Hand-over after the visit to the home-appliance chain.

They want a robot vacuum cleaner and mop that maps rooms by lidar. It is for flats with hard floors, rugs, pets and a lot of furniture. They expect to sell 50,000 a year.

What they ask:
- The rigid body turns round between chair legs 400 mm apart and passes under furniture 110 mm off the floor.
- It sweeps to within 30 mm of a room's corner.
- It weighs 4 kg at most when empty.
- It drives at 0.25 m/s or more and crosses door sills up to 20 mm high.
- The fan pulls 4,000 Pa. There is room for 400 ml of dust and 250 ml of water.
- It runs for 75 minutes with everything at rated power and recharges within 8 hours.
- It notices furniture that it touches, also where it is too low to pass under. It does not drive off a stair, forwards or backwards.
- The owner empties it, rinses it and clears out hair without tools.

Their charging and emptying station is fixed. It gives 24 V and 2 A through two sprung contacts, 78 mm apart, 113 mm ahead of the machine's centre and 9.5 mm above the floor. It draws the dust out through the underside, 67.5 mm behind the centre, with 2,000 Pa.

It works indoors at 5 to 40 °C, among dust, hair and wet patches. IEC 60335-2-2 applies, and the laser must be Class 1 to IEC 60825-1.

Our side: toolroom, machining, presses, moulding, welding, painting, board assembly and a final line, with regular suppliers for castings, rubber, textiles, springs, optics, glass, motors and batteries.

# The design

**What the brief works out to**

With 3.2 kg of machine (estimated) and 0.35 kg of water and dust, the floor carries 35 N. A 20 mm sill is higher than any underside that fits a low body, so the wheels must reach down after the floor. Turning between chair legs limits the swept circle, not just the width.

**Fitting a lidar under 110 mm**

| Choice | Alternative at the brief's limits | Why it loses |
|---|---|---|
| Round body, wheels on its centre line | Square front, corners half a width ahead of the wheels | Corners sweep 1.41 times the width, so 400 mm allows only 283 mm |
| Lidar's base sunk to 62.5 mm above the floor | Base on the deck, at 76 mm | 97 + 13.5 = 110.5 mm high |
| Sprung wheel arms | Fixed axles | The belly, 10 mm up, grounds on a 20 mm sill and the wheels hang |
| Fan beside the container | Fan behind it | The blower is over 60 mm long; the container has 123 mm |
| Container drawn out rearward | Lifted out of the top | A floor would part it from the mop, which then comes off separately |

The body is 345 mm across and the deck 76 mm high. Battery and main board fill the front, the roller lies under the middle, and the container takes the rear.

**Wheels that follow the floor**

Each gearbox is also the swing arm. It drops 23°, which lowers the wheel by 27 mm. A spring pulls 14 N on a horn 42 mm above the pivot, with the axle 68 mm behind it: 14 × 42 / 68 = 8.6 N at the wheel. The machine's weight puts about 12 N there, so the arms rest on their upper stops and the ride height stays fixed. At full drop the wheel still presses with about 5 N, and a switch reports it.

**Brush, air and dust**

The roller has two bristle rows and two rubber blades, 152 mm long. Its deck hinges 51 mm behind the roller's axis, so the roller rises 5.3 mm and sinks 2.7 mm. Air passes the throat, a rubber flap, the dust chamber, mesh, sponge and HEPA filter, then a 52 × 7.9 mm outlet to the fan. A sprung flap in the container's floor opens to the station.

One container holds dust, water and pump, and carries the mop. The water's channel forks three times into eight outlets, all equally far from the valve.

**Touching things**

At 0.3 m/s the bumper's 3 mm travel is used up in 10 ms, before the drive can stop. Three chassis lugs therefore take the blow, and the two switches only sense it. The guard round the lidar slides back 1.5 mm and trips its switch at 1 mm. Four sensors watch for edges at the front and sides.

The rear has no touch sensor, so in reverse the controller compares wheels and lidar. Two turns of the lidar take 0.36 s, in which the wheels turn on by 0.36 × 300 = 108 mm at 0.3 m/s. If the lidar sees no movement in that time, or the wheels stall, the drive stops. The push until then has to be tested. Furniture light enough to give way is pushed along unnoticed, as wheels and lidar then agree.

**What each drive needs and gets**

| Drive | Motor and reduction | Gives | Needs |
|---|---|---|---|
| Wheels, 2 | 4.5 mN·m, 4,900 rpm; 56:1 in four stages | 87 rpm; about 0.2 N·m, 6 N at each tyre | Carpet drag taken as 15 % of 35 N: 5 N for both |
| Roller | 8.5 mN·m, 10,000 rpm; 8:1 | 1,250 rpm, 0.06 N·m | 3 N on the bristles × 0.6 × 20 mm = 0.04 N·m |
| Side brushes, 2 | 1 mN·m, 6,400 rpm; 43:1 | 149 rpm, 0.03 N·m | 0.1 N on three tufts at 82 mm: 0.025 N·m |
| Lidar head | 0.6 mN·m, 2,000 rpm; belt 6:1 | 333 rpm, 3 mN·m | Drag taken as 2 mN·m |

The drags are assumptions to be tested. If one wheel carries half the machine, 18 N, its main bearing sees 18 × 22 / 15.5 = 26 N, which is little for a 685.

**Pieces and processes at 50,000 a year**

| Pieces | Material | Process, and what it asks |
|---|---|---|
| Chassis, battery cover, board shield | PC-ABS V0 | Moulded; flame-retardant round battery and board |
| Shell, top plate, bumper, turret guard | PC-ABS | Moulded; slides for grilles, barbs and windows |
| Deck, container, duct, wheels, lidar base, rotor and hood | ABS | Moulded; 0.7° draft on most walls |
| Wheel arms and their covers | PA6-GF30 | Moulded; the arms are open on one side |
| Side and roller gear cases | PA6 | Moulded |
| Gears, caster bush, latch | Acetal | Moulded |
| Motor pinions | Brass C360 | Turned and hobbed |
| Wheel axles, caster stem | Steel C10C | Cold headed; diameters fall toward one end |
| Contacts, bumper leaf | Brass C260, spring steel 301 | Stamped and bent |
| Tyres | TPE | Moulded over the wheels |
| Keypad, plug, grommet | Silicone | Pressed |
| Flap, lip, blades; gaskets | EPDM; foam, felt | Die cut; flat |
| Roller core | ABS | Extruded and sawn; one section throughout |

Motors, blower, pump, ranger, bearings, battery, switches, filter mesh and HEPA filter are bought.

**Power and leads**

Eight cells of 3 Ah give 14.8 V and 6 Ah. Peaks of 8.6 A pass a 10 A connector and fuse. The main board has its sockets along its edges. Leads keep loops where arms, deck and bumper move. Those of the lidar, keys and bumper sensors are long enough to plug in before their modules are seated.

**Building it and opening it**

Wheel modules, deck, side drives, fan and board go into the chassis from above. The shell follows, with eight screws from below, then lidar, guard, keypad and top plate. Bumper, battery, side brushes and container come last. For cleaning, a thumb latch frees the container, two thumb pads free the roller's guard, and the caster pulls out. To reach the lidar's belt, the top plate is prised off and the guard unscrewed.

**Check against the brief**

| Target | Verdict |
|---|---|
| Turns within 400 mm | Met: 348 mm over the rubber buffer |
| Passes under 110 mm | Met: 97 mm |
| 30 mm from a corner | Met: 174 × 1.414 − (144 + 82) = 20 mm |
| 4 kg | To be tested: 3.2 kg estimated |
| 0.25 m/s | Met at 14.8 V: 0.30 m/s at rated load. Not shown for a nearly empty pack: at 12 V that load leaves at most 0.30 × 12 / 14.8 = 0.24 m/s, so the speed at the carpet's lower load has to be worked out from the motor's curve |
| 20 mm sills | Missed for square edges: above 17 mm they meet the bumper. Lower ones, and 20 mm with a bevel, to be tested |
| 4,000 Pa | Met at the fan, by its rating |
| 400 ml of dust | Missed: 71 × 137 × 42 mm, less 20 ml for the filter's well, is about 390 ml |
| 250 ml of water | Missed: about 230 ml estimated |
| 75 minutes | To be tested: the rated 52 W counts the brushed motors at shaft power, and their losses come on top. At a typical 55 % efficiency their 15 W takes 27 W: 89 Wh / 64 W = 83 minutes. Cells of 2.6 Ah would give 77 Wh and only 72 minutes |
| 8 hour charge | To be tested: 6 Ah at 1 A is 6 hours plus the taper |
| Station's contacts | Met: 78 mm apart, 113 mm ahead, 9.5 mm up |
| Station's emptying | Place met: (61 + 74) / 2 = 67.5 mm behind the centre. Flow to be tested: the flap is sprung to stay shut up to about 800 Pa, against 2,000 Pa |
| Notices furniture | Met for contact from ahead, by the bumper and the lidar's guard; to be tested at the rear for furniture that stands firm, where nothing senses touch and the drive stops on what wheels and lidar tell; missed there for furniture that gives way |
| Stairs | Forward to be tested: the front sensors look down only 131.5 − 122 = 9.5 mm ahead of the caster's contact, so the stopping distance has to be worked out. Missed in reverse: no edge sensor looks back, and the drop switches act only once a wheel hangs |
| No tools | Met for container, roller and caster; missed for the side brushes, which have one screw each. Rinsing the container needs a sealed pump and leads, as the slots for the mop's clips let water into the pump's bay |
| 5 to 40 °C, dust, wet patches | To be tested: Li-ion cells are charged up to about 45 °C, so in the hottest room the pack may warm by only 5 K; its heating has to be worked out, and so does what a wet patch does to the paper filter and the blower |
| Safety standard, Class 1 laser | To be tested; the ranger is bought as Class 1 |

The small tank and the 17 mm bumper edge are the price of too low a body. Roller and side brushes have no speed sensors, so a jam is read from motor current.

To do next, as none of it is in the model below yet; all six hold up its release:

1. Two more edge sensors must look down at the rear and stop the wheels; room beside the mop has to be found.
2. The bumper's underside and the flange behind it must rise above 20 mm. The keeper strip and the edge sensors' seats share that height and have to be laid out anew.
3. Container, shell and turret must grow by 6 mm, to 103 mm: 71 × 137 × 6 mm is 58 ml more dust, and the 46 mm deep tank gains 230 × 6 / 46 = 30 ml. The fan's duct, the latch and the lidar's leads have to be laid out to suit.
4. The side brushes must snap on without a screw. The square that drives each is only 2.1 mm high, so a catch has to be worked out; their hold has to be tested.
5. The rear needs a sprung strip with a switch, to notice furniture that gives way; it has to leave the container's way out free. The lidar's guard slides only backward, so it needs travel and a switch the other way too, for low furniture met in reverse.
6. The water pump and its leads must be sealed, so that the container can be rinsed.

design.py (build123d, millimetres) builds the pieces and their assembly, and ends with product, the parts list, where each made piece names the folder of its shop programs. Its other words: bodies: what moves as one, the first standing still; joins: how the copies of a body hold; joints: a tree, each at 0 in the pose drawn; stops: copies that meet at the end of a range; couples: gears, screws, belts and cables; followers: pushed along until they touch; rolls: how it runs on the floor; springs: their two ends; cables: drawn only; order: each copy with the way it comes from, and how far; show: about six seconds of the product at work; along: threaded on before the wire is fixed; bends: pressed aside as the other moves; limbs: a latch, tab or flap that bends as part of its piece; yearly: how many are made in a year; spec: the ratings, loads, sizes and flows of such a product; drives: what moves each axis; tools: tool points with their payload. Part 1 of 5:

FILE: design.py
"""Round robot vacuum cleaner and mop with a lidar turret. x is forward, y left, z up."""
from functools import cache
from math import acos, atan2, cos, degrees, dist, hypot, pi, radians, sin, sqrt, tan

from build123d import *


ADD, CUT, KEEP = Mode.ADD, Mode.SUBTRACT, Mode.INTERSECT
LEFT, RIGHT = 1, -1
SIDES = (LEFT, RIGHT)


def polar(r, angle, centre=(0, 0)):
    return centre[0] + r * cos(radians(angle)), centre[1] + r * sin(radians(angle))


def both(*points):
    """Each point on the left, then on the right."""
    return [(x, side * y) for x, y in points for side in SIDES]


def bearing_to(a, b):
    return degrees(atan2(b[1] - a[1], b[0] - a[0]))


def apex(a, ra, b, rb):
    """The point ra from a and rb from b, left of the line from a to b."""
    d = dist(a, b)
    return polar(ra, bearing_to(a, b) + degrees(acos((ra * ra + d * d - rb * rb) / (2 * ra * d))), a)


# Mouldings and screws
DRAFT = 0.7
LEAN = tan(radians(DRAFT))
WALL, THIN_WALL, SEAT_LAND = 2.4, 2, 2.2
BIG_PILOT, BIG_CLEAR, BIG_BOSS = 2.3, 3.2, 6  # 2.9 mm thread-forming screws
SMALL_PILOT, SMALL_CLEAR, SMALL_BOSS = 1.75, 2.5, 4.8  # 2.2 mm thread-forming screws
BARB, HOOK_WIDTH = 0.45, 8  # snap hooks
WASHER_HEAD = (6.5, 2.2)  # across and high, on a 2.2 mm screw

# Body
BUMPER_R, SHELL_R, PLATE_R = 172.5, 171.5, 161
HEIGHT, DECK_Z, SHELL_TOP, CEILING = 97, 76, 73.5, 71
SEAM_Z = 27
SHELL_ARROW = [(-13, DECK_Z), (-12.9, CEILING), (-26.5, 49), (-15, SEAM_Z)]  # (x, z) of the shell's front ends
RIM_GROOVE = (163.3, 73.3)  # inner radius and roof
PLATE_HOOKS, PLATE_CATCH = both((106, 113), (20, 153), (-106, 113)), 65
VENT_ROWS = [(33, 100), (41, 101), (49, 102), (57, 101), (65, 100)]  # height, and angle of the front end
VENT_END, VENT_HEIGHT, VENT_DEPTH = 138, 6, 0.9
VENT_HOLE, VENT_PITCH, VENT_STAGGER = 1.9, 1.7, 1.4  # the pitch is an angle
KEY_X, KEY_LENGTH, KEY_WIDTH, KEY_PROUD, KEY_PITCH = 99, 50, 21, 1, 29

# Turret
TURRET = (14.5, 0)
TURRET_HALF, TURRET_BOW, TURRET_CORNER = 35, 100, 21
FOOT_OUT, FOOT_TOP, CROWN_Z, POST_WIDTH = 3.3, 78.5, 88.5, 2.6
POST_RIB = (36.9, 2.2)  # inner radius and width of the rib behind each post
CAP_IN, CAP_T = 1.5, 0.5
GUARD_Z, GUARD_EAR_T, GUARD_TRAVEL, GUARD_SLEEVE = 68.5, 2.3, 1.5, 4  # low furniture pushes the guard back
GUARD_SLEEVE_TOP = GUARD_Z + GUARD_EAR_T + 0.2
CORNERS = (45, 135, 225, 315)
GUARD_SCREWS = [polar(47.5, a) for a in CORNERS]
GUARD_SPRING_D, GUARD_SPRING_WIRE, GUARD_SPRING_LENGTH, GUARD_SPRING_Y, GUARD_SPRING_Z = 3.5, 0.35, 14, 16.5, 71.5
TURRET_SWITCH, TURRET_SWITCH_Z = (-47.5, 29.5), 65.6  # pressed at the middle of its lever, it trips at 1 mm

# Bumper
BUMPER_Z, BUMPER_WALL, BUMPER_TRAVEL = 17, 2.5, 3
BUMPER_ARROW = [(-1, DECK_Z), (-19, 48), (-1, BUMPER_Z)]
WINDOW_ARROW = [(10, 66), (-0.5, 49), (6, 36)]
WINDOW_T = 1.3
BUFFER_Z, BUFFER_HEIGHT, BUFFER_PROUD, BUFFER_SUNK, BUFFER_END = 31, 6, 1.5, 1, 88.5
KEEPER_R, KEEPER_T, KEEPER_END, KEEPER_BOSS_TOP = 157.5, 2.2, 78, 29
KEEPER_SCREWS = both(*[polar(166.5, a) for a in (11, 33, 55)])
KEEPER_PEGS, PEG_D, PEG_TRAVEL = both((42, 155)), 4, 5.8  # a hit on one side takes its peg back 5.3 mm
BUMPER_LUGS = [(-22, 22), (62, 80), (-80, -62)]  # from y to y: in front, and under each switch
POD_ANGLES, POD_Z, POD_NOSE = (50, 25, 0, -25, -50, -75), 51, (8.6, 5.8)  # the last follows walls
LEAF_X, LEAF_Z, LEAF_T, LEAF_HEIGHT, LEAF_BEND = 160, 32, 0.4, 8, 1.6
LEAF_FOOT, LEAF_FOOT_HALF, LEAF_ROOT = 9, 11, 4
WING_ROOT, WING_LENGTH, WING_ANGLE, WING_BEND, WING_PRELOAD = 14, 35.2, 3, 6, 4  # the wings press with 1.3 N each
LEAF_SCREWS = both((154.5, 7))
BUMP_SWITCH, BUMP_SWITCH_Z = (144.9, 68.5), 28  # a straight or a one-sided hit presses its lever by 3 mm
SWITCH, SWITCH_HOLES, SWITCH_PILOT = (6.5, 12.8, 5.8), both((-1.7, 3.25)), 1.6  # D2F microswitch, for 2 mm screws
SWITCH_TAG, SWITCH_TAG_PITCH = (3.5, 0.4, 0.9), 5.08  # its three terminals
LEVER_HINGE, LEVER_TIP, LEVER_SWING = (SWITCH[0] / 2 + 0.55, -5.6), (7.15, 6.5), 15

# Chassis
UNDER_Z, FLANGE_Z, FLANGE_TOP, KERB_Z = 10, 19.5, 22, 24
FLOOR_Z = UNDER_Z + WALL
BOWL_R, BOWL_TOP_R, FLANGE_R = 151, 154, 165.5
RAMP_X, SKID_Y, SKID_T, SKID_Z = 136, 21, 2.2, 4.5
SKIDS = [(RAMP_X, 125.6, 119, 113), (54, 44, 41, 38)]  # where each begins, is lowest from and to, and ends
SHELL_SCREWS, POST_Z = both((150, 28), (46, 66), (-6, 152.5), (-122, 99)), 45
SHELL_LOCATORS, SHELL_CLEAR = SHELL_SCREWS[2:4], 3.7  # a round seat and a slot; the other posts stand on flat tops
CLIFFS = [(*polar(137.5, side * 17), side * 17) for side in SIDES] + [(20, side * 149.8, side * 90) for side in SIDES]
CLIFF, CLIFF_LEAD, CLIFF_WINDOW = (8, 16, 11), (0, 5.5), (5.8, 4.8)  # the window passes a 3-pin JST GH plug, 5 x 4.15
CONTACTS, CONTACT, CONTACT_T, CONTACT_Z, CONTACT_SEAT, CONTACT_SCREW = both((113, 39)), (12, 16), 0.5, 9.5, 18, 13
BATTERY, BATTERY_X, BATTERY_Z = (38, 135, 38), 79.5, 12  # eight 18650 cells
BATTERY_ROOF, BATTERY_SCREWS, BATTERY_TAB_Z = 50.3, both((BATTERY_X, 76)), 14.5
NICHE, NICHE_ROOF, PLUG_AT, PLUG, PLUG_Z = (45.3, 64, 24, 60), 36, (52.5, 42), (10.5, 12.5, 18), 21  # for the battery's plug, with a finger on each side
PLUG_SCREWS, PLUG_FLANGE = both((0, 10.5)), 1.5
SPEAKER_ANGLE, SPEAKER_R, SPEAKER_D = 115, 160, 28
BULKHEAD_X, BULKHEAD_TOP, WEB_T = 44, 42, 2.6
SOUND_BOX, SOUND_BOX_TOP = [(-63, 62), (-63, 122), (-117, 101)], POST_Z
FLOOR_RIBS, RIB_T, RIB_TOP = [((BULKHEAD_X, 14), (57, 14)), ((BULKHEAD_X, 42), (57, 42)), ((101, 20), (118.5, 16.5)), ((101, 60), (133, 60))], 1.7, 21.5

# Boards
BOARD_Z, BOARD_T, BOARD_PILOT = 57, 1.6, 2.05
BOARD_OUTLINE = [(62, -92), (104, -92), (104, -56), (138, -56), (138, 56), (104, 56), (104, 92), (62, 92)]
BOARD_SCREWS, BOARD_RESTS = both((92, 63), (72, 22)), both((127.5, 14))
KEY_BOARD, KEY_BOARD_Z, KEY_BOARD_SCREWS = (22, 76), 64, both((0, 33))
KEY_BOARD_CORNER = 8  # clears the main board's 5 V capacitor
SHIELD_Z = CEILING - THIN_WALL - 0.1
SMALL_BOARD_T, ENCODER_D, ENCODER_HOLE, ENCODER_TAB = 1, 24, 7, 15
MAGNET, MAGNET_GAP, HALL_R = (16, 3), 1.9, 6.2  # the gap is from the encoder board's face
LIDAR_BOARD, LIDAR_BOARD_Z, LIDAR_BOARD_SCREWS, TURRET_SOCKET_X = (42, 38), 58.3, both((0, 13)), -12
JST_HEIGHTS = {"SH": 1.6, "GH": 2.1, "ZH": 2.1, "PH": 2.8, "XH": 3.2, "VH": 4.5}  # of the wires over the board, in side-entry sockets
SOCKETS = {  # on the main board: the mouth's place, the way it faces, JST series, pins; no switch's plug fits a motor's socket
    "battery": (62, 53, 180, "VH", 3), "roller": (62, 70, 180, "VH", 2), "lidar": (62, -52, 180, "GH", 7), "fan": (62, -68, 180, "XH", 4),
    "pump": (73, 92, 90, "SH", 2), "speaker": (80.5, 92, 90, "GH", 2), "dock": (138, 0, 0, "PH", 2), "keys": (138, 14, 0, "GH", 6), "pods": (138, -14, 0, "GH", 4),
    **{f"{hand} {name}": (x, side * y, side * angle, series, pins) for side, hand in ((LEFT, "left"), (RIGHT, "right")) for name, x, y, angle, series, pins in (
        ("wheel", 62, 84, 180, "GH", 6), ("drop", 88, 92, 90, "GH", 2), ("side cliff", 96.5, 92, 90, "GH", 3), ("bump", 104, 79, 0, "GH", 2), ("brush", 104, 70, 0, "ZH", 2),
        ("front cliff", 138, 45, 0, "GH", 3))},
}

# Gears and motors
PRESSURE_ANGLE, ADDENDUM, SHIFT, BACKLASH = 20, 0.95, 0.3, 0.1
PIN_D, PIN_BORE, PIN_SEAT, PIN_BOSS = 2, 2.15, 1.98, 4.3
WHEEL_PIN, SIDE_PIN, IDLER_PIN = (0.2, 16.2), (-0.6, 13.4), (0.8, 14.8)  # ends of the gear pins, which lie in blind holes
PINION_TEETH, PINION_MODULE, PINION_WIDTH, PINION_BORE, SHAFT_D = 12, 0.5, 3.7, 1.95, 2
CAN_D, MOTOR_HOLES, MOTOR_BOSS, TERMINAL_PITCH = 24.4, 17, 6.4, 18  # 300, 320 and 370 cans
BIG_CAN_D, BIG_MOTOR_HOLES, BIG_MOTOR_BOSS, BIG_MOTOR_THREAD, BIG_SHAFT_D, BIG_PINION_BORE = 27.7, 16, 10, 2.5, 2.3, 2.25  # RS-385 can
WHEEL_MOTOR, SIDE_MOTOR, ROLLER_MOTOR, LIDAR_MOTOR = 30.8, 18, 38, 12.5  # can lengths


def centres(stage):
    module, pinion, wheel = stage
    return module * (pinion + wheel) / 2


# Drive wheels: arm sizes are from the axle, x forward, y up, z outward
WHEEL_R, WHEEL_WIDTH, RIM_R, TREAD_R, LUGS = 33, 16, 29, 31.2, 18
ARM_Y, ARM_DEPTH, ARM_DROP = 124, 14, 23
WHEEL_FACE = -17
WHEEL_STAGES = [(PINION_MODULE, PINION_TEETH, 30), (0.5, 12, 30), (0.7, 12, 34), (0.8, 12, 38)]  # module, pinion, wheel
MOTOR_AT, PIVOT_AT, HORN_AT = (49, 10), (68, KERB_Z - WHEEL_R), (68, 33)
ARM_LINE = bearing_to((0, 0), MOTOR_AT)
FIRST_AT = polar(centres(WHEEL_STAGES[0]), ARM_LINE + 205, MOTOR_AT)
THIRD_AT = polar(centres(WHEEL_STAGES[3]), ARM_LINE)
SECOND_AT = apex(THIRD_AT, centres(WHEEL_STAGES[2]), FIRST_AT, centres(WHEEL_STAGES[1]))
WHEEL_GEAR_SPANS = [(2.8, 9), (6, 13), (2.6, 13)]  # first, second and third gear along their pins
WHEEL_MOTOR_ANGLE = ARM_LINE + 115
ARM_SCREWS = [(-22.2, 0), (36, -11), (66.5, 11)]
PIVOT_D, PIVOT_PIN, PIVOT_LENGTH, HORN_WIDTH, HORN_T = 4, 10, 45, 8, 4.4
STOP_LUG, STOP_LUG_Z = (2.25, 5.5), 4.4  # at full drop: how far its face is before the horn's hole, and how far it runs down; its tip
SLOT_PLAY, SPRING_SLOT_END = 0.7, -14  # beside spring and lug; the slot's rear end
HOUSING, HOUSING_STEP, HOUSING_TOP = (-38, 77, 103, 145), 61, 70
HOUSING_SCREWS = [(-42.5, 113), (72, 94), (-28, 149.5)]
SPRING_D, SPRING_WIRE, SPRING_LENGTH, SPRING_Y = 7, 0.8, 86, ARM_Y + ARM_DEPTH - HORN_T / 2
DROP_SWITCH, DROP_SWITCH_Z = (56.5, 96), 16.2  # the motor presses its lever by 2.8 mm; its terminals clear the floor

# Caster
CASTER, TRAIL, CASTER_R, CASTER_WIDTH, FORK_R, CASTER_ROOF, SOCKET_TOP, STEM_D = (127.5, 0), 5.5, 10, 16, 18.5, 28.6, 38, 4
BUSH_D, BUSH_FLANGE, BUSH_HOOK_Y, BUSH_HOOK_WIDTH = 10, 1.6, 5.4, 4

# Side brushes
BRUSH, BRUSH_R, BRUSH_ANGLES, TUFTS = (98, 106), 82, {LEFT: 70, RIGHT: -25.5}, 3
HUB_R, HUB_ARM, SLEEVE_D, TUFT_Z, TUFT_D, TUFT_DROOP = 12.5, 21, 5, 6.5, 3.4, 5.3
SIDE_STAGE, SIDE_LINE, SIDE_Z, SIDE_DEPTH, SIDE_SQUARE = (PINION_MODULE, PINION_TEETH, 42), -52, 22.3, 12.5, 5.4
SIDE_PITCH = centres(SIDE_STAGE)
SIDE_SCREWS, SIDE_GEAR_Z, SIDE_GEAR_HEIGHT = [(-17, 0), (3 * SIDE_PITCH + 17.5, 0)], (5.5, 2.5), 6

# Brush deck: gear case sizes are from the roller's axis, x rearward, y up, z outward
ROLLER_X, ROLLER_Z, ROLLER_R, CORE_R, CORE_HALF, ROLLER_SQUARE = 5, 20, 20.3, 11, 76, 9
HOOD_R, HOOD_LEFT, HOOD_RIGHT, HOOD_Z = 22, 85, -88.3, 7
DECK_PIVOT, DECK_ARM_Y, DECK_STUB, DECK_FLOAT, DECK_DROP = (-46, 15.4), 70, 4.8, 6, 3  # the roller rises 5.3 mm and sinks 2.7
DECK_FLANGE_Z, DECK_HALF = 13, 29.5
CAP_Y, CAP_SCREWS = 77, [(-7, 0), (7, 0)]
THROAT, THROAT_END = (32, 22, 42.5), -40  # half width, floor and roof
GUARD_UNDER, LATCH_X, LATCH_YS, LATCH_BARB, RUNNER_Y, RUNNER_Z = 5, 26, (60, -81), 0.6, 81.3, 0.5
ROLLER_STAGES, ROLLER_LINE, ROLLER_CASE_DEPTH = [(PINION_MODULE, PINION_TEETH, 64), (0.8, 20, 30)], 50, 11.5
IDLER_AT = polar(centres(ROLLER_STAGES[1]), ROLLER_LINE)
ROLLER_MOTOR_AT = polar(centres(ROLLER_STAGES[0]), ROLLER_LINE, IDLER_AT)
IDLER_SPAN = (2.4, 10.9)
ROLLER_CASE_SCREWS = [(-27.8, -3), (27.8, -3)]
ROLLER_COVER_SCREWS = [(-17.8, 0), polar(21.6, ROLLER_LINE + 90, IDLER_AT), polar(17.6, -10, ROLLER_MOTOR_AT)]

BIN_FRONT, BIN_HALF, BIN_WEDGE, BIN_R, BIN_WALL = -48, 54, 24, 171, 1.8
BIN_Z, BIN_RIM, BIN_DECK, LID_Z, BIN_TOP = 12.5, 60, 62, 59, 70.5
DUST_RIM, DUST_DECK = 56, 58  # the dust chamber is lower than the tank
WELD_RIDGE, WELD_FILM = (0.6, 0.4), 0.08  # the ridge's foot and height, and the film that it melts to
RECESS_X, RECESS_HALF, BUTTON_Z, BUTTON_HALF, LATCH_PRESS = -158, 11, 50, 8.5, 4
LOOP_Z, LOOP_HALF, NIB_Z, NIB_HALF, NIB_OUT, LOOP_PULL, LID_GASKET_T = 47.2, 7, 50, 3, 0.85, 5.5, 1.5
SUMP_HALF, DIVIDER_X, PUMP_BAY = 47, -122, (-143, 27)
PORT, FILTER, FILTER_X, FILTER_DEPTH = (-74, -61, -27, 27), (50, 78), -82, 13
PORT_HINGE, PORT_PIN, PORT_OPEN, PORT_SCREWS, PORT_FLAP_T, PORT_SEAL_T = (-55.2, 13.3), 74, 30, both((-58.3, 35.5)), 1.6, 1
PORT_WIRE, PORT_COIL_R, PORT_COILS, PORT_PITCH, PORT_LEG, PORT_LEG_RISE = 0.5, 1.7, 9, 0.6, 12, 35  # torsion spring
INLET_FLAP, INLET_ROOT, INLET_OPEN = (66, 34.5, 0.8), 4, 50
LID_REAR, LID_STRIP, LID_SEAT, LID_HINGE, LID_EAR_Y, LID_OPEN = -116, 7, 5, (-124.5, 66.5), 25, 100
FRAME_HOOKS, FRAME_HOOK_WIDTH, FRAME_T, FRAME_CATCH = [(BIN_FRONT, 28, 0), (BIN_FRONT, -32, 0), (LID_REAR, 0, 180)], 6, 1.4, 66.5
FRAME_TOP = 64.2
LATCH_SCREWS, LATCH_Z, FILL_AT, FILL_D = both((-136, 5)), 66.5, (-140, -62), 16
PUMP_AT, VALVE_AT, PUMP_LEAD, NIPPLE_PITCH = (-133, 9), (-133, -11), (-138, 21), 6
TUBE, TUBE_Z, TUBE_BEND, GROMMET = (2, 3.5), 55.5, 7, (8, 9)
INTAKE = (-152.5, PUMP_AT[1] + NIPPLE_PITCH / 2, 16.5)
CLIP_X, CLIP_Y, MOP_FRONT, MOP_R, MOP_Z, CLOTH_T = -133, 23, -78, 146, 4.2, 4.4
MOP_BRANCHES, MOP_CHANNEL = [(-112, 50), (-99, 25), (-86, 12.5)], 2.4  # where the water's way forks, and how far it runs to each side
DOCK_PADS_X, PINS_SCREWS = -90, both((5.2, 10.5))
PADS_AT, PADS_AIM = (DOCK_PADS_X, BIN_HALF + (BIN_FRONT - DOCK_PADS_X) * tan(radians(BIN_WEDGE))), 90 - BIN_WEDGE

# Fan
FAN, FAN_AIM, FAN_Z, FAN_HEIGHT, FAN_INLET = (-76, -107), -110, 30, 27.5, 26
FAN_SCREWS, FAN_SEAT, FAN_SOCKET = [polar(22, a) for a in (45, 165, 285)], 26, (22, 132)
DUCT_Z, DUCT_HALF, DUCT_AIM, GASKET_T, GASKET_SQUEEZE = 58.5, 29, 90 + BIN_WEDGE, 3, 0.95
DUCT_SHIFT, OUTLET_TOP = -3.5, 68.3  # the lid's outlet is 52 x 7.9
GASKET_FRONT = DUCT_HALF + 2.5  # its front end reaches over the duct's wall
DUCT_SCREWS = both(polar(25, 125))
FAN_TO_BIN = -(FAN[1] + BIN_HALF + (BIN_FRONT - FAN[0]) * tan(radians(BIN_WEDGE))) * cos(radians(BIN_WEDGE))
NOZZLE = (28.5, 12, 35)  # its end, and its two sides
SILENCER_R, SILENCER_T, SILENCER_SPAN, SILENCER_HEIGHT = 168.5, 4, (-VENT_END, -103), 47

# Lidar, from the turret's axis
HEAD_R, HEAD_TOP, LENS_Z, LENS_AIM = 31, 92.5, 83, -85
WELL, WELL_Z = (-57, 41, -41, 41), 54
LIDAR_Z, LIDAR_BEARING_Z, PLATFORM_Z, BELT_Z = 62.5, 65.3, 73, 68
LIDAR_SCREWS, LIDAR_MOTOR_AT = both(polar(35, 62), polar(35, 118)), (-42, 0)
LIDAR_TEETH, SENSOR, SENSOR_R, SENSOR_ANGLE = 15, (2.7, 3.4, 1.5), 20, 135
RANGER_PEGS, RANGER_PEG_D = both((-6, 14)), 2.4
BELT_D, BELT_R, PULLEY_R, HOOD_SCREWS, HOOD_SEAT = 1.5, 27, 4.5, [polar(22, a) for a in (90, 180, 270)], 83


# ---------------------------------------------------------------- sketches and features

def discs(d, places=((0, 0),)):
    with BuildSketch() as s:
        with Locations(*places):
            Circle(d / 2)
    return s.sketch


def rect(x0, x1, y0, y1, r=0):
    with BuildSketch() as s:
        with Locations(((x0 + x1) / 2, (y0 + y1) / 2)):
            Rectangle(abs(x1 - x0), abs(y1 - y0))
        if r:
            fillet(s.vertices(), r)
    return s.sketch


def pad(w, h, r=0):
    return rect(-w / 2, w / 2, -h / 2, h / 2, r)


def polygon(points, r=0):
    turning = sum(a[0] * b[1] - a[1] * b[0] for a, b in zip(points, [*points[1:], points[0]]))
    with BuildSketch() as s:
        Polygon(*(points if turning > 0 else points[::-1]), align=None)
        if r:
            fillet(s.vertices(), r)
    return s.sketch


def face_of(edges):
    return Sketch([Face(Wire(edges))])


def hull(*circles):
    """The outline of a band stretched round circles (x, y, r), which are listed anticlockwise."""
    pairs = list(zip(circles, [*circles[1:], circles[0]]))
    normals = [bearing_to(a, b) - degrees(acos((a[2] - b[2]) / dist(a[:2], b[:2]))) for a, b in pairs]
    edges = []
    for k, (a, b) in enumerate(pairs):
        start, sweep = normals[k - 1], (normals[k] - normals[k - 1]) % 360
        edges.append(Edge.make_three_point_arc(*(polar(a[2], start + sweep * f, a) for f in (0, 0.5, 1))))
        edges.append(Edge.make_line(polar(a[2], normals[k], a), polar(b[2], normals[k], b)))
    return face_of(edges)


def link(a, b, d):
    return hull((*a, d / 2), (*b, d / 2))


def sector(r0, r1, a0, a1):
    mid = (a0 + a1) / 2
    return face_of([Edge.make_three_point_arc(*(polar(r1, a) for a in (a0, mid, a1))), Edge.make_line(polar(r1, a1), polar(r0, a1)),
                    Edge.make_three_point_arc(*(polar(r0, a) for a in (a1, mid, a0))), Edge.make_line(polar(r0, a0), polar(r1, a0))])


def copies(sketch, places):
    """The sketch at each (x, y) or (x, y, angle)."""
    return Sketch([f for p in places for f in (Pos(p[0], p[1]) * Rot(Z=p[2] if len(p) > 2 else 0) * sketch).faces()])


def mirrored(sketch):
    """The sketch and its image across the centre line."""
    return Sketch([*sketch.faces(), *(f.mirror(Plane.XZ) for f in sketch.faces())])


def moved(points, to, angle=0):
    return [polar(hypot(*p), bearing_to((0, 0), p) + angle, to) for p in points]


def straight(sketch, z0, z1, mode=ADD, on=Plane.XY):
    """Extrudes a sketch from z0 to z1."""
    return extrude(on.offset(z0) * sketch, amount=abs(z1 - z0), dir=on.z_dir * (1 if z1 > z0 else -1), mode=mode)


def drafted(sketch, z0, z1, mode=ADD, on=Plane.XY, angle=DRAFT):
    """Extrudes a sketch from z0, where it has its size, to z1, narrowing by the draft."""
    root = Plane(on.offset(z0).origin, z_dir=on.z_dir * (1 if z1 > z0 else -1))
    prisms = [Solid.extrude(f, root.z_dir * abs(z1 - z0)) for f in (on.offset(z0) * sketch).faces()]
    add([p.draft([f for f in p.faces() if abs(f.normal_at().dot(root.z_dir)) < 0.5], root, angle) for p in prisms], mode=mode)


def turned(points, mode=ADD, places=((0, 0),)):
    """Revolves a profile of (r, z) about an upright axis at each place."""
    ring = revolve(Plane.XZ * polygon(points), Axis.Z, mode=Mode.PRIVATE)
    add([Pos(*p) * ring for p in places], mode=mode)


def cones(places, d, z0, z1, mode=ADD):
    """Drafted bosses or cored holes, d across at their tip z1."""
    turned([(0, z0), (d / 2 + abs(z1 - z0) * LEAN, z0), (d / 2, z1), (0, z1)], mode, places)


def holes(places, d, z0, z1, lead=0):
    """Plain holes, with a lead-in at z0."""
    way = 1 if z1 > z0 else -1
    mouth = [(d / 2 + lead, z0), (d / 2, z0 + way * lead)] if lead else [(d / 2, z0)]
    turned([(0, z0), *mouth, (d / 2, z1), (0, z1)], CUT, places)


def pilots(places, d, z0, z1):
    """Cored holes for thread-forming screws, which enter at z0."""
    way = 1 if z1 > z0 else -1
    turned([(0, z0), (d / 2 + 0.35, z0), (d / 2, z0 + way * 0.4), (d / 2 - abs(z1 - z0) * LEAN * 0.8, z1), (0, z1)], CUT, places)


def bearing_seat(d, z0, z1, glued=False):
    """A seat that a bearing enters at z0: a lead-in, draft, and a land at the floor that is tight or leaves room for glue."""
    way = 1 if z1 > z0 else -1
    r, land = d / 2 + (0.04 if glued else -0.02), z1 - way * SEAT_LAND
    waist = r + glued * SEAT_LAND * LEAN
    wide = waist + abs(land - z0) * 1.5 * LEAN
    turned([(0, z0), (wide + 0.4, z0), (wide, z0 + way * 0.4), (waist, land), (r, z1), (0, z1)], CUT)


def snap_hook(out, root, catch, t=1.1, ramp=45):
    """The side view of a snap hook; its barb points outward and lets go over a ramp."""
    tip, crest = out + 0.1 + BARB, catch + BARB / tan(radians(ramp))
    return [(out - t, root), (out, root), (out + 0.09, catch), (tip, crest), (tip, crest + 0.4), (out - 0.2, crest + 2), (out - t + 0.15, crest + 2)]


def break_edges(part, z, size):
    chamfer(part.faces().filter_by(Plane.XY).filter_by_position(Axis.Z, z - 0.01, z + 0.01).sort_by(SortBy.AREA)[-1].outer_wire().edges(), size)


def other_hand(piece, about):
    with BuildPart() as p:
        add(piece)
        mirror(about=about, mode=Mode.REPLACE)
    return p.part


def teeth(module, count, shift):
    """Involute spur teeth, one of them on the x axis."""
    slope, pitch = radians(PRESSURE_ANGLE), module * count / 2
    base, tip, root = pitch * cos(slope), pitch + module * (ADDENDUM + shift), pitch - module * (1.25 - shift)

    def half(r):
        roll = acos(min(1, base / r))
        return degrees((pi / 2 + 2 * shift * tan(slope) - BACKLASH / module / 2) / count + tan(slope) - slope - tan(roll) + roll)

    flank, step, edges = (root, (max(root, base) + tip) / 2, tip), 360 / count, []
    for a in (k * step for k in range(count)):
        rise, fall = [polar(r, a - half(r)) for r in flank], [polar(r, a + half(r)) for r in flank[::-1]]
        edges += [Edge.make_three_point_arc(*rise), Edge.make_line(rise[2], fall[0]), Edge.make_three_point_arc(*fall),
                  Edge.make_line(fall[2], polar(root, a + step - half(root)))]
    return face_of(edges)


def pinion_of(stage):
    return teeth(stage[0], stage[1], SHIFT)


def wheel_of(stage):
    return teeth(stage[0], stage[2], -SHIFT)


def in_mesh(axes, stages):
    """The angle of each gear of a train, from the motor to the output, at which its teeth mesh."""
    angles = [0]
    for k in reversed(range(len(stages))):
        _, pinion, wheel = stages[k]
        way = bearing_to(axes[k + 1], axes[k])
        angles.insert(0, way + 180 + 180 / pinion - (angles[0] - way) * wheel / pinion)
    return angles


def across(x=0, y=0, z=0, side=RIGHT):
    """An upright plane that faces out to one side, with its y axis up."""
    return Plane((x, y, z), x_dir=(-side, 0, 0), z_dir=(0, side, 0))


def facing(angle, centre=(0, 0)):
    """An upright plane that faces out at an angle from the front, with its y axis up."""
    return Plane((*centre, 0), x_dir=(*polar(1, angle + 90), 0), z_dir=(*polar(1, angle), 0))


# ---------------------------------------------------------------- shell, top plate and turret

def shell_r(z):
    return SHELL_R - (z - SEAM_Z) * LEAN


def bumper_r(z):
    return BUMPER_R - (z - BUMPER_Z) * LEAN


@cache
def drum(radius, inset, z0, z1):
    """The solid within the shell's or the bumper's outer face, less an inset."""
    with BuildPart() as p:
        turned([(0, z0), (radius(z0) - inset, z0), (radius(z1) - inset, z1), (0, z1)])
    return p.part


def turret_outline(out=0):
    """A square with bowed sides and round corners."""
    back, reach = TURRET_BOW - TURRET_HALF, TURRET_BOW - TURRET_CORNER
    c = (sqrt(2 * reach ** 2 - back ** 2) - back) / 2
    end = polar(TURRET_BOW + out, bearing_to((-back, 0), (c, c)), (-back, 0))
    side, corner = [(end[0], -end[1]), (TURRET_HALF + out, 0), end], [end, polar(TURRET_CORNER + out, 45, (c, c)), end[::-1]]
    return face_of([Edge.make_three_point_arc(*moved(arc, (0, 0), a)) for a in range(0, 360, 90) for arc in (side, corner)])


def key_outline(out=0):
    half = (KEY_LENGTH - KEY_WIDTH) / 2
    return link((0, -half), (0, half), KEY_WIDTH + 2 * out)


def bin_half(x):
    return BIN_HALF + (BIN_FRONT - x) * tan(radians(BIN_WEDGE))


def bin_wedge(out=0):
    wider, far = out / cos(radians(BIN_WEDGE)), -190
    front = BIN_FRONT + out
    return polygon([(front, -bin_half(front) - wider), (front, bin_half(front) + wider), (far, bin_half(far) + wider), (far, -bin_half(far) - wider)])


def arrow(points, back, tip_r):
    """The side view of an end that is cut to an arrowhead, closed at x = back."""
    with BuildSketch() as s:
        add(polygon([*points, (back, points[-1][1]), (back, points[0][1])]))
        fillet(s.vertices().sort_by_distance((*min(points), 0))[0], tip_r)
    return s.sketch


def vent_x(angle):
    return polar(shell_r(49), angle)[0]


@cache
def vent_cuts():
    """The grooves and holes of both grilles; the left one is open only over the speaker."""
    with BuildPart() as grooves:
        for z, start in VENT_ROWS:
            straight(rect(vent_x(start), vent_x(VENT_END), z - VENT_HEIGHT / 2, z + VENT_HEIGHT / 2, 1), -180, 180, on=Plane.XZ)
        add(drum(shell_r, VENT_DEPTH, SEAM_Z, DECK_Z), mode=CUT)
    pins = []
    for side, first, last in ((RIGHT, 0, VENT_END), (LEFT, SPEAKER_ANGLE - 5, SPEAKER_ANGLE + 5)):
        for z, start in VENT_ROWS:
            for k in range(50):
                angle = 100 + k * VENT_PITCH / 2
                if max(start, first) + 0.7 < angle < last - 0.7:
                    x, y = polar(shell_r(z), angle)
                    pins.append(Solid.make_cylinder(VENT_HOLE / 2, 9, across(x, side * (y - 6), z + VENT_STAGGER * (-1) ** k, side)))
    return grooves.part, pins


def deck_stop_z():
    """The height of the brush deck's pads, which meet the lidar well at full float."""
    a = radians(DECK_FLOAT)
    return DECK_PIVOT[1] + (WELL_Z - DECK_PIVOT[1] - (ROLLER_X + 2 - DECK_PIVOT[0]) * sin(a)) / cos(a)


def turret_switch_screws():
    return moved(moved(SWITCH_HOLES, TURRET_SWITCH), TURRET)


@cache
def make_upper_shell():
    rim_r, top_r, (groove_r, groove_z) = PLATE_R + 0.3, shell_r(DECK_Z), RIM_GROOVE
    well, well_floor = copies(rect(*WELL, 6), [TURRET]), WELL_Z + THIN_WALL
    with BuildPart() as p:
        # Side wall and rim, cut back to the arrowheads
        turned([(rim_r, CEILING), (shell_r(CEILING) - WALL, CEILING), (SHELL_R - WALL, SEAM_Z), (SHELL_R, SEAM_Z), (top_r, DECK_Z), (rim_r, DECK_Z)])
        fillet(p.edges().group_by(Axis.Z)[-1].sort_by(SortBy.RADIUS)[-1], 1.2)
        straight(arrow(SHELL_ARROW, 200, 5), -200, 200, CUT, Plane.XZ)
        straight(discs(2 * shell_r(CEILING) - 2 * WALL) - discs(2 * groove_r) - rect(-15.5, 200, -200, 200), CEILING, groove_z, CUT)
        # Deck, with a ledge under the bumper's flange
        straight(discs(2 * rim_r), CEILING, SHELL_TOP)
        straight(sector(150, FLANGE_R, -87, 87), CEILING, SHELL_TOP - 0.3)
        # Mouth for the container
        drafted(bin_wedge(1.6) & rect(-200, -130, -200, 200), SEAM_Z, CEILING, CUT)
        # Well for the lidar and the turret guard
        drafted(copies(rect(*(v + d * THIN_WALL for v, d in zip(WELL, (-1, 1, -1, 1))), 8), [TURRET]), CEILING, WELL_Z)
        drafted(well, SHELL_TOP, well_floor, CUT)
        straight(copies(rect(WELL[0] + 1.5, 32, -23, 23, 4), [TURRET]), WELL_Z, well_floor, CUT)
        cones(moved(LIDAR_SCREWS, TURRET), SMALL_BOSS, well_floor, LIDAR_Z)
        pilots(moved(LIDAR_SCREWS, TURRET), SMALL_PILOT, LIDAR_Z, WELL_Z + 1.4)
        # The guard slides on a rib under each of its posts, and is guided by four sleeves
        drafted(copies(rect(39.5, 47, -1.1, 1.1), [(*TURRET, a) for a in CORNERS]), well_floor, GUARD_Z)
        cones(moved(GUARD_SCREWS, TURRET), BIG_BOSS, well_floor, GUARD_Z)
        cones(moved(GUARD_SCREWS, TURRET), GUARD_SLEEVE, GUARD_Z, GUARD_SLEEVE_TOP)
        pilots(moved(GUARD_SCREWS, TURRET), SMALL_PILOT, GUARD_SLEEVE_TOP, WELL_Z + 4)
        cones(turret_switch_screws(), 4.4, well_floor, TURRET_SWITCH_Z)
        pilots(turret_switch_screws(), SWITCH_PILOT, TURRET_SWITCH_Z, WELL_Z + 4)
        # Seat for the keypad and bosses for its board
        straight(copies(key_outline(3.2), [(KEY_X, 0)]), SHELL_TOP - 0.9, SHELL_TOP, CUT)
        holes(both((KEY_X, KEY_PITCH / 2)), 11, CEILING, SHELL_TOP)
        cones(moved(KEY_BOARD_SCREWS, (KEY_X, 0)), SMALL_BOSS, CEILING, KEY_BOARD_Z + BOARD_T)
        pilots(moved(KEY_BOARD_SCREWS, (KEY_X, 0)), SMALL_PILOT, KEY_BOARD_Z + BOARD_T, CEILING + 0.6)
        # Hollow posts that the chassis is screwed to
        turned([(0, POST_Z), (3.7, POST_Z), (4.1, POST_Z + 0.4), (4.1 + (CEILING - POST_Z) * LEAN, CEILING), (0, CEILING)], places=SHELL_SCREWS)
        cones(SHELL_SCREWS, 4.8, SHELL_TOP, POST_Z + 9, CUT)
        pilots(SHELL_SCREWS, BIG_PILOT, POST_Z, POST_Z + 9)
        # Slots and ledges for the top plate's hooks
        for x, y in PLATE_HOOKS[::2]:
            drafted(mirrored(rect(x - HOOK_WIDTH / 2 - 1.5, x + HOOK_WIDTH / 2 + 1.5, y + 0.1, y + 2)), CEILING, PLATE_CATCH)
            straight(mirrored(rect(x - HOOK_WIDTH / 2 - 0.2, x + HOOK_WIDTH / 2 + 0.2, y - 2.1, y + 0.1)), CEILING, SHELL_TOP, CUT)
        grooves, pins = vent_cuts()
        add(grooves, mode=CUT)
        add(pins, mode=CUT)
    return p.part


def make_top_plate():
    with BuildPart() as p:
        straight(discs(2 * PLATE_R), SHELL_TOP, DECK_Z)
        fillet(p.edges().group_by(Axis.Z)[-1], 0.6)
        for back in (0, GUARD_TRAVEL):
            straight(copies(turret_outline(FOOT_OUT + 0.3), [(TURRET[0] - back, 0)]), SHELL_TOP, DECK_Z, CUT)
        straight(copies(key_outline(0.2), [(KEY_X, 0)]), SHELL_TOP, DECK_Z, CUT)
        # It is prised off to reach the lidar and its belt
        for x, y in PLATE_HOOKS:
            hook = [(out if y > 0 else -out, -z) for out, z in snap_hook(abs(y), -SHELL_TOP, 0.05 - PLATE_CATCH)]
            straight(polygon(hook), x - HOOK_WIDTH / 2, x + HOOK_WIDTH / 2, on=Plane.YZ)
    return p.part


@cache
def turret_room():
    with BuildPart() as p:
        drafted(turret_outline(FOOT_OUT - 1.8), GUARD_Z, FOOT_TOP - 2)
        drafted(turret_outline(-1.8), FOOT_TOP - 2, HEIGHT - 2.4)
        r, width = POST_RIB
        drafted(copies(rect(r, r + 4, -width / 2, width / 2), [(0, 0, a) for a in CORNERS]), HEIGHT - 2.4, FOOT_TOP - 2, CUT)
    return p.part


def make_turret_guard():
    ear_top, spring_floor = GUARD_Z + GUARD_EAR_T, GUARD_SPRING_Z - GUARD_SPRING_D / 2 - 0.05
    lever_middle = [TURRET_SWITCH[k] + way * (LEVER_HINGE[k] + LEVER_TIP[k]) / 2 for k, way in enumerate((1, -1))]
    nose = polar(1.4, 90 - bearing_to(LEVER_HINGE, LEVER_TIP), lever_middle)
    with BuildPart() as p:
        drafted(turret_outline(FOOT_OUT), GUARD_Z, FOOT_TOP)
        break_edges(p, FOOT_TOP, 1.4)
        drafted(turret_outline(0.2), FOOT_TOP, HEIGHT)
        fillet(p.edges().group_by(Axis.Z)[-1], 0.6)
        # Four ears, a nose for the switch and a trough for each spring
        for x, y in GUARD_SCREWS:
            straight(link((0, 0), (x + GUARD_TRAVEL / 2, y), 9.4), GUARD_Z, ear_top)
        straight(link(nose, (-28, nose[1] - 5), 2.4), GUARD_Z, ear_top)
        drafted(mirrored(rect(WELL[0] + GUARD_TRAVEL + 0.5, -30, GUARD_SPRING_Y - 3.2, GUARD_SPRING_Y + 3.2)), GUARD_Z, SHELL_TOP - 0.4)
        straight(mirrored(rect(WELL[0], WELL[0] + GUARD_SPRING_LENGTH, GUARD_SPRING_Y - 1.9, GUARD_SPRING_Y + 1.9)), spring_floor, SHELL_TOP, CUT)
        drafted(mirrored(rect(WELL[0] + GUARD_SPRING_LENGTH + 1.6, -38.5, GUARD_SPRING_Y - 1.9, GUARD_SPRING_Y + 1.9)), SHELL_TOP, spring_floor, CUT)
        add(turret_room(), mode=CUT)
        # A notch clears the lidar's pulley and belt by 1.5 mm
        straight(rect(-45, -30, -12, 12), GUARD_Z, BELT_Z + 3.5, CUT)
        # Four windows leave a post at each corner
        inset = POST_WIDTH / sqrt(2)
        window = polygon([(inset, 0), (50 + inset, -50), (50 + inset, 50)])
        straight(copies(window, [(0, 0, a) for a in range(0, 360, 90)]), FOOT_TOP, CROWN_Z, CUT)
        straight(turret_outline(0.1 - CAP_IN), HEIGHT - CAP_T, HEIGHT, CUT)
        straight(copies(link((0.12, 0), (GUARD_TRAVEL - 0.12, 0), GUARD_SLEEVE + 0.3), GUARD_SCREWS), GUARD_Z, ear_top, CUT)
    return p.part


def make_turret_spring():
    # The envelope of its coils
    return make_ring(GUARD_SPRING_D - 2 * GUARD_SPRING_WIRE, GUARD_SPRING_D, GUARD_SPRING_LENGTH)


def make_turret_cap():
    with BuildPart() as p:
        straight(turret_outline(-CAP_IN), 0, CAP_T)
    return p.part


def make_keypad():
    top = DECK_Z + KEY_PROUD
    with BuildPart() as p:
        drafted(key_outline(), SHELL_TOP, top)
        fillet(p.edges().group_by(Axis.Z)[-1], 0.8)
        # Flange, hollow and a plunger over each switch
        straight(key_outline(3), SHELL_TOP - 0.9, SHELL_TOP)
        drafted(key_outline(-1), SHELL_TOP - 0.9, top - 1.8, CUT)
        cones(both((0, KEY_PITCH / 2)), 3.5, top - 1.8, KEY_BOARD_Z + BOARD_T + 5.2)
    return p.part


# ---------------------------------------------------------------- bumper

@cache
def bumper_room():
    with BuildPart() as p:
        turned([(0, BUMPER_Z), (BUMPER_R - BUMPER_WALL, BUMPER_Z), (bumper_r(SHELL_TOP) - BUMPER_WALL, SHELL_TOP), (PLATE_R, SHELL_TOP + 0.5), (0, SHELL_TOP + 0.5)])
    return p.part


def window_view(out=0):
    (x0, z0), (x1, z1), (x2, z2) = WINDOW_ARROW
    with BuildSketch() as s:
        add(arrow([(x0 - out, z0 + out), (x1 - out, z1), (x2 - out, z2 - out)], 200, 6))
        fillet(s.vertices().sort_by_distance((x0, z0, 0))[0], 4)
    return s.sketch


@cache
def window_band(out, proud):
    with BuildPart() as p:
        add(drum(bumper_r, -proud, 30, 70))
        add(drum(bumper_r, WINDOW_T, 30, 70), mode=CUT)
        straight(window_view(out), -200, 200, KEEP, Plane.XZ)
    return p.part


def make_bumper():
    boss_z, boss_top = BUMPER_Z + KEEPER_T, KEEPER_BOSS_TOP
    with BuildPart() as p:
        add(drum(bumper_r, 0, BUMPER_Z, DECK_Z))
        fillet(p.edges().group_by(Axis.Z)[-1], 1.2)
        add(bumper_room(), mode=CUT)
        straight(discs(2 * (PLATE_R + 1.3), [(BUMPER_TRAVEL - 1, 0)]), CEILING, DECK_Z, CUT)
        straight(arrow(BUMPER_ARROW, 200, 7), -200, 200, KEEP, Plane.XZ)
        # Recesses for the window and the buffer strip
        add(window_band(0.1, 1), mode=CUT)
        straight(sector(bumper_r(BUFFER_Z) - BUFFER_SUNK, 180, -BUFFER_END - 0.05, BUFFER_END + 0.05), BUFFER_Z - BUFFER_HEIGHT / 2 - 0.05, BUFFER_Z + BUFFER_HEIGHT / 2 + 0.05, CUT)
        # Openings that take the noses of the infrared pods, and flare outward
        r, (w, h) = bumper_r(POD_Z) - BUMPER_WALL, POD_NOSE
        flare = polygon([(r - 1, 0.75 - w / 2), (r + 2, -2.05 - w / 2), (r + 2, w / 2 + 2.05), (r - 1, w / 2 - 0.75)])
        straight(copies(flare, [(0, 0, a) for a in POD_ANGLES]), POD_Z - h / 2 - 0.1, POD_Z + h / 2 + 0.1, CUT)
        # Bosses for the keeper strip
        with BuildPart(mode=Mode.PRIVATE) as bosses:
            drafted(copies(link((0, 0), (7, 0), SMALL_BOSS + 0.4), KEEPER_SCREWS), boss_top, boss_z)
            add(drum(bumper_r, 1.5, BUMPER_Z, DECK_Z), mode=KEEP)
        add(bosses.part)
        pilots(KEEPER_SCREWS, SMALL_PILOT, boss_z, boss_top - 1.5)
    return p.part


def make_bumper_window():
    with BuildPart() as p:
        add(window_band(0, 0))
    return p.part


def make_buffer_strip():
    r, h = bumper_r(BUFFER_Z), BUFFER_HEIGHT / 2
    with BuildPart() as p:
        with BuildSketch(facing(-90 - BUFFER_END)) as s:
            with Locations((r - BUFFER_SUNK, BUFFER_Z)):
                Rectangle(BUFFER_SUNK + BUFFER_PROUD, 2 * h, align=(Align.MIN, Align.CENTER))
            fillet(s.vertices().group_by(Axis.X)[-1], 1.2)
        revolve(axis=Axis.Z, revolution_arc=2 * BUFFER_END)
    return p.part


def make_keeper_strip():
    """It runs under the chassis's flange; its pegs guide the bumper and hold it against its leaf."""
    top = BUMPER_Z + KEEPER_T
    with BuildPart() as p:
        straight(sector(KEEPER_R, BUMPER_R - BUMPER_WALL - 0.2, -KEEPER_END, KEEPER_END), BUMPER_Z, top)
        turned([(0, top), (PEG_D / 2, top), (PEG_D / 2, FLANGE_TOP), (PEG_D / 2 - 0.5, FLANGE_TOP + 0.8), (0, FLANGE_TOP + 0.8)], places=KEEPER_PEGS)
        holes(KEEPER_SCREWS, SMALL_CLEAR, BUMPER_Z, top)
        holes(KEEPER_SCREWS, 4.6, BUMPER_Z, BUMPER_Z + 1)
    return p.part


def make_bumper_leaf():
    """Two wings on a foot; the origin is under the foot, in the wings' rear face."""
    with BuildPart() as p:
        with BuildSketch(Plane.XZ) as s:
            Polygon((-LEAF_FOOT, 0), (LEAF_T, 0), (LEAF_T, LEAF_ROOT), (0, LEAF_ROOT), (0, LEAF_T), (-LEAF_FOOT, LEAF_T), align=None)
            fillet(s.vertices().sort_by_distance((0, LEAF_T, 0))[0], LEAF_BEND)
            fillet(s.vertices().sort_by_distance((LEAF_T, 0, 0))[0], LEAF_BEND + LEAF_T)
        extrude(amount=LEAF_FOOT_HALF, both=True)
        centre = (LEAF_T + WING_BEND, WING_ROOT)
        bend = copies(sector(WING_BEND, WING_BEND + LEAF_T, 180 - WING_ANGLE, 180), [centre])
        wing = copies(rect(-WING_BEND - LEAF_T, -WING_BEND, 0, WING_LENGTH), [(*centre, -WING_ANGLE)])
        straight(rect(0, LEAF_T, -WING_ROOT, WING_ROOT) + mirrored(bend + wing), LEAF_ROOT, LEAF_ROOT + LEAF_HEIGHT)
        holes([(x - LEAF_X, y) for x, y in LEAF_SCREWS], SMALL_CLEAR, 0, LEAF_T)
    return p.part


# ---------------------------------------------------------------- chassis

@cache
def dish():
    """The chassis's underside, as a solid."""
    with BuildPart() as p:
        turned([(0, UNDER_Z), (BOWL_R, UNDER_Z), (BOWL_TOP_R, FLANGE_Z), (SHELL_R + 5, FLANGE_Z), (SHELL_R + 5, DECK_Z), (0, DECK_Z)])
        straight(polygon([(RAMP_X, UNDER_Z), (BOWL_TOP_R, FLANGE_Z), (BOWL_TOP_R, UNDER_Z)]), -80, 80, CUT, Plane.XZ)
    return p.part


def housing_outline(inset=0):
    x0, x1, y0, y1 = HOUSING
    return rect(x0 + inset, x1 - inset, y0 + inset, y1 - inset, 6 - inset)


def saddle_pads():
    """At both ends of the left arm's pivot pin."""
    x, (y0, y1) = PIVOT_AT[0], HOUSING[2:]
    return rect(x - 4.5, x + 4.5, y0 - 3.2, y0 + THIN_WALL) + rect(x - 4.5, x + 4.5, y1 - THIN_WALL, y1 + 3.2)


def pivot_seat(side):
    straight(discs(PIVOT_D + 0.2, [(PIVOT_AT[0] * -side, KERB_Z)]), ARM_Y - PIVOT_LENGTH / 2 - 0.2, ARM_Y + PIVOT_LENGTH / 2 + 0.2, CUT, across(side=side))


@cache
def wheel_openings():
    with BuildPart() as p:
        drafted(mirrored(housing_outline(THIN_WALL - 0.2)), UNDER_Z, KERB_Z)
    return p.part


def side_drive_screws():
    return both(*moved(SIDE_SCREWS, BRUSH, SIDE_LINE))


def contact_screws():
    return [p for contact in CONTACTS for p in moved(both((0, CONTACT_SCREW)), contact)]


def bump_switch_screws():
    return both(*moved(SWITCH_HOLES, BUMP_SWITCH))


def pins_screws():
    return moved(PINS_SCREWS, PADS_AT, PADS_AIM)


def pivot_cap_screws():
    return both(*moved(CAP_SCREWS, (DECK_PIVOT[0], CAP_Y)))


def battery_outline(out=0):
    return copies(pad(BATTERY[0] + 2 * out, BATTERY[1] + 2 * out, 2 + out), [(BATTERY_X, 0)])


def battery_tabs(out=0):
    return copies(pad(15 + 2 * out, 2 * (BATTERY_SCREWS[0][1] + 6 + out), 3 + out), [(BATTERY_X, 0)])


@cache
def battery_room():
    with BuildPart() as p:
        drafted(battery_outline(0.8), UNDER_Z, BATTERY_ROOF)
        drafted(rect(*NICHE), UNDER_Z, NICHE_ROOF)
    return p.part
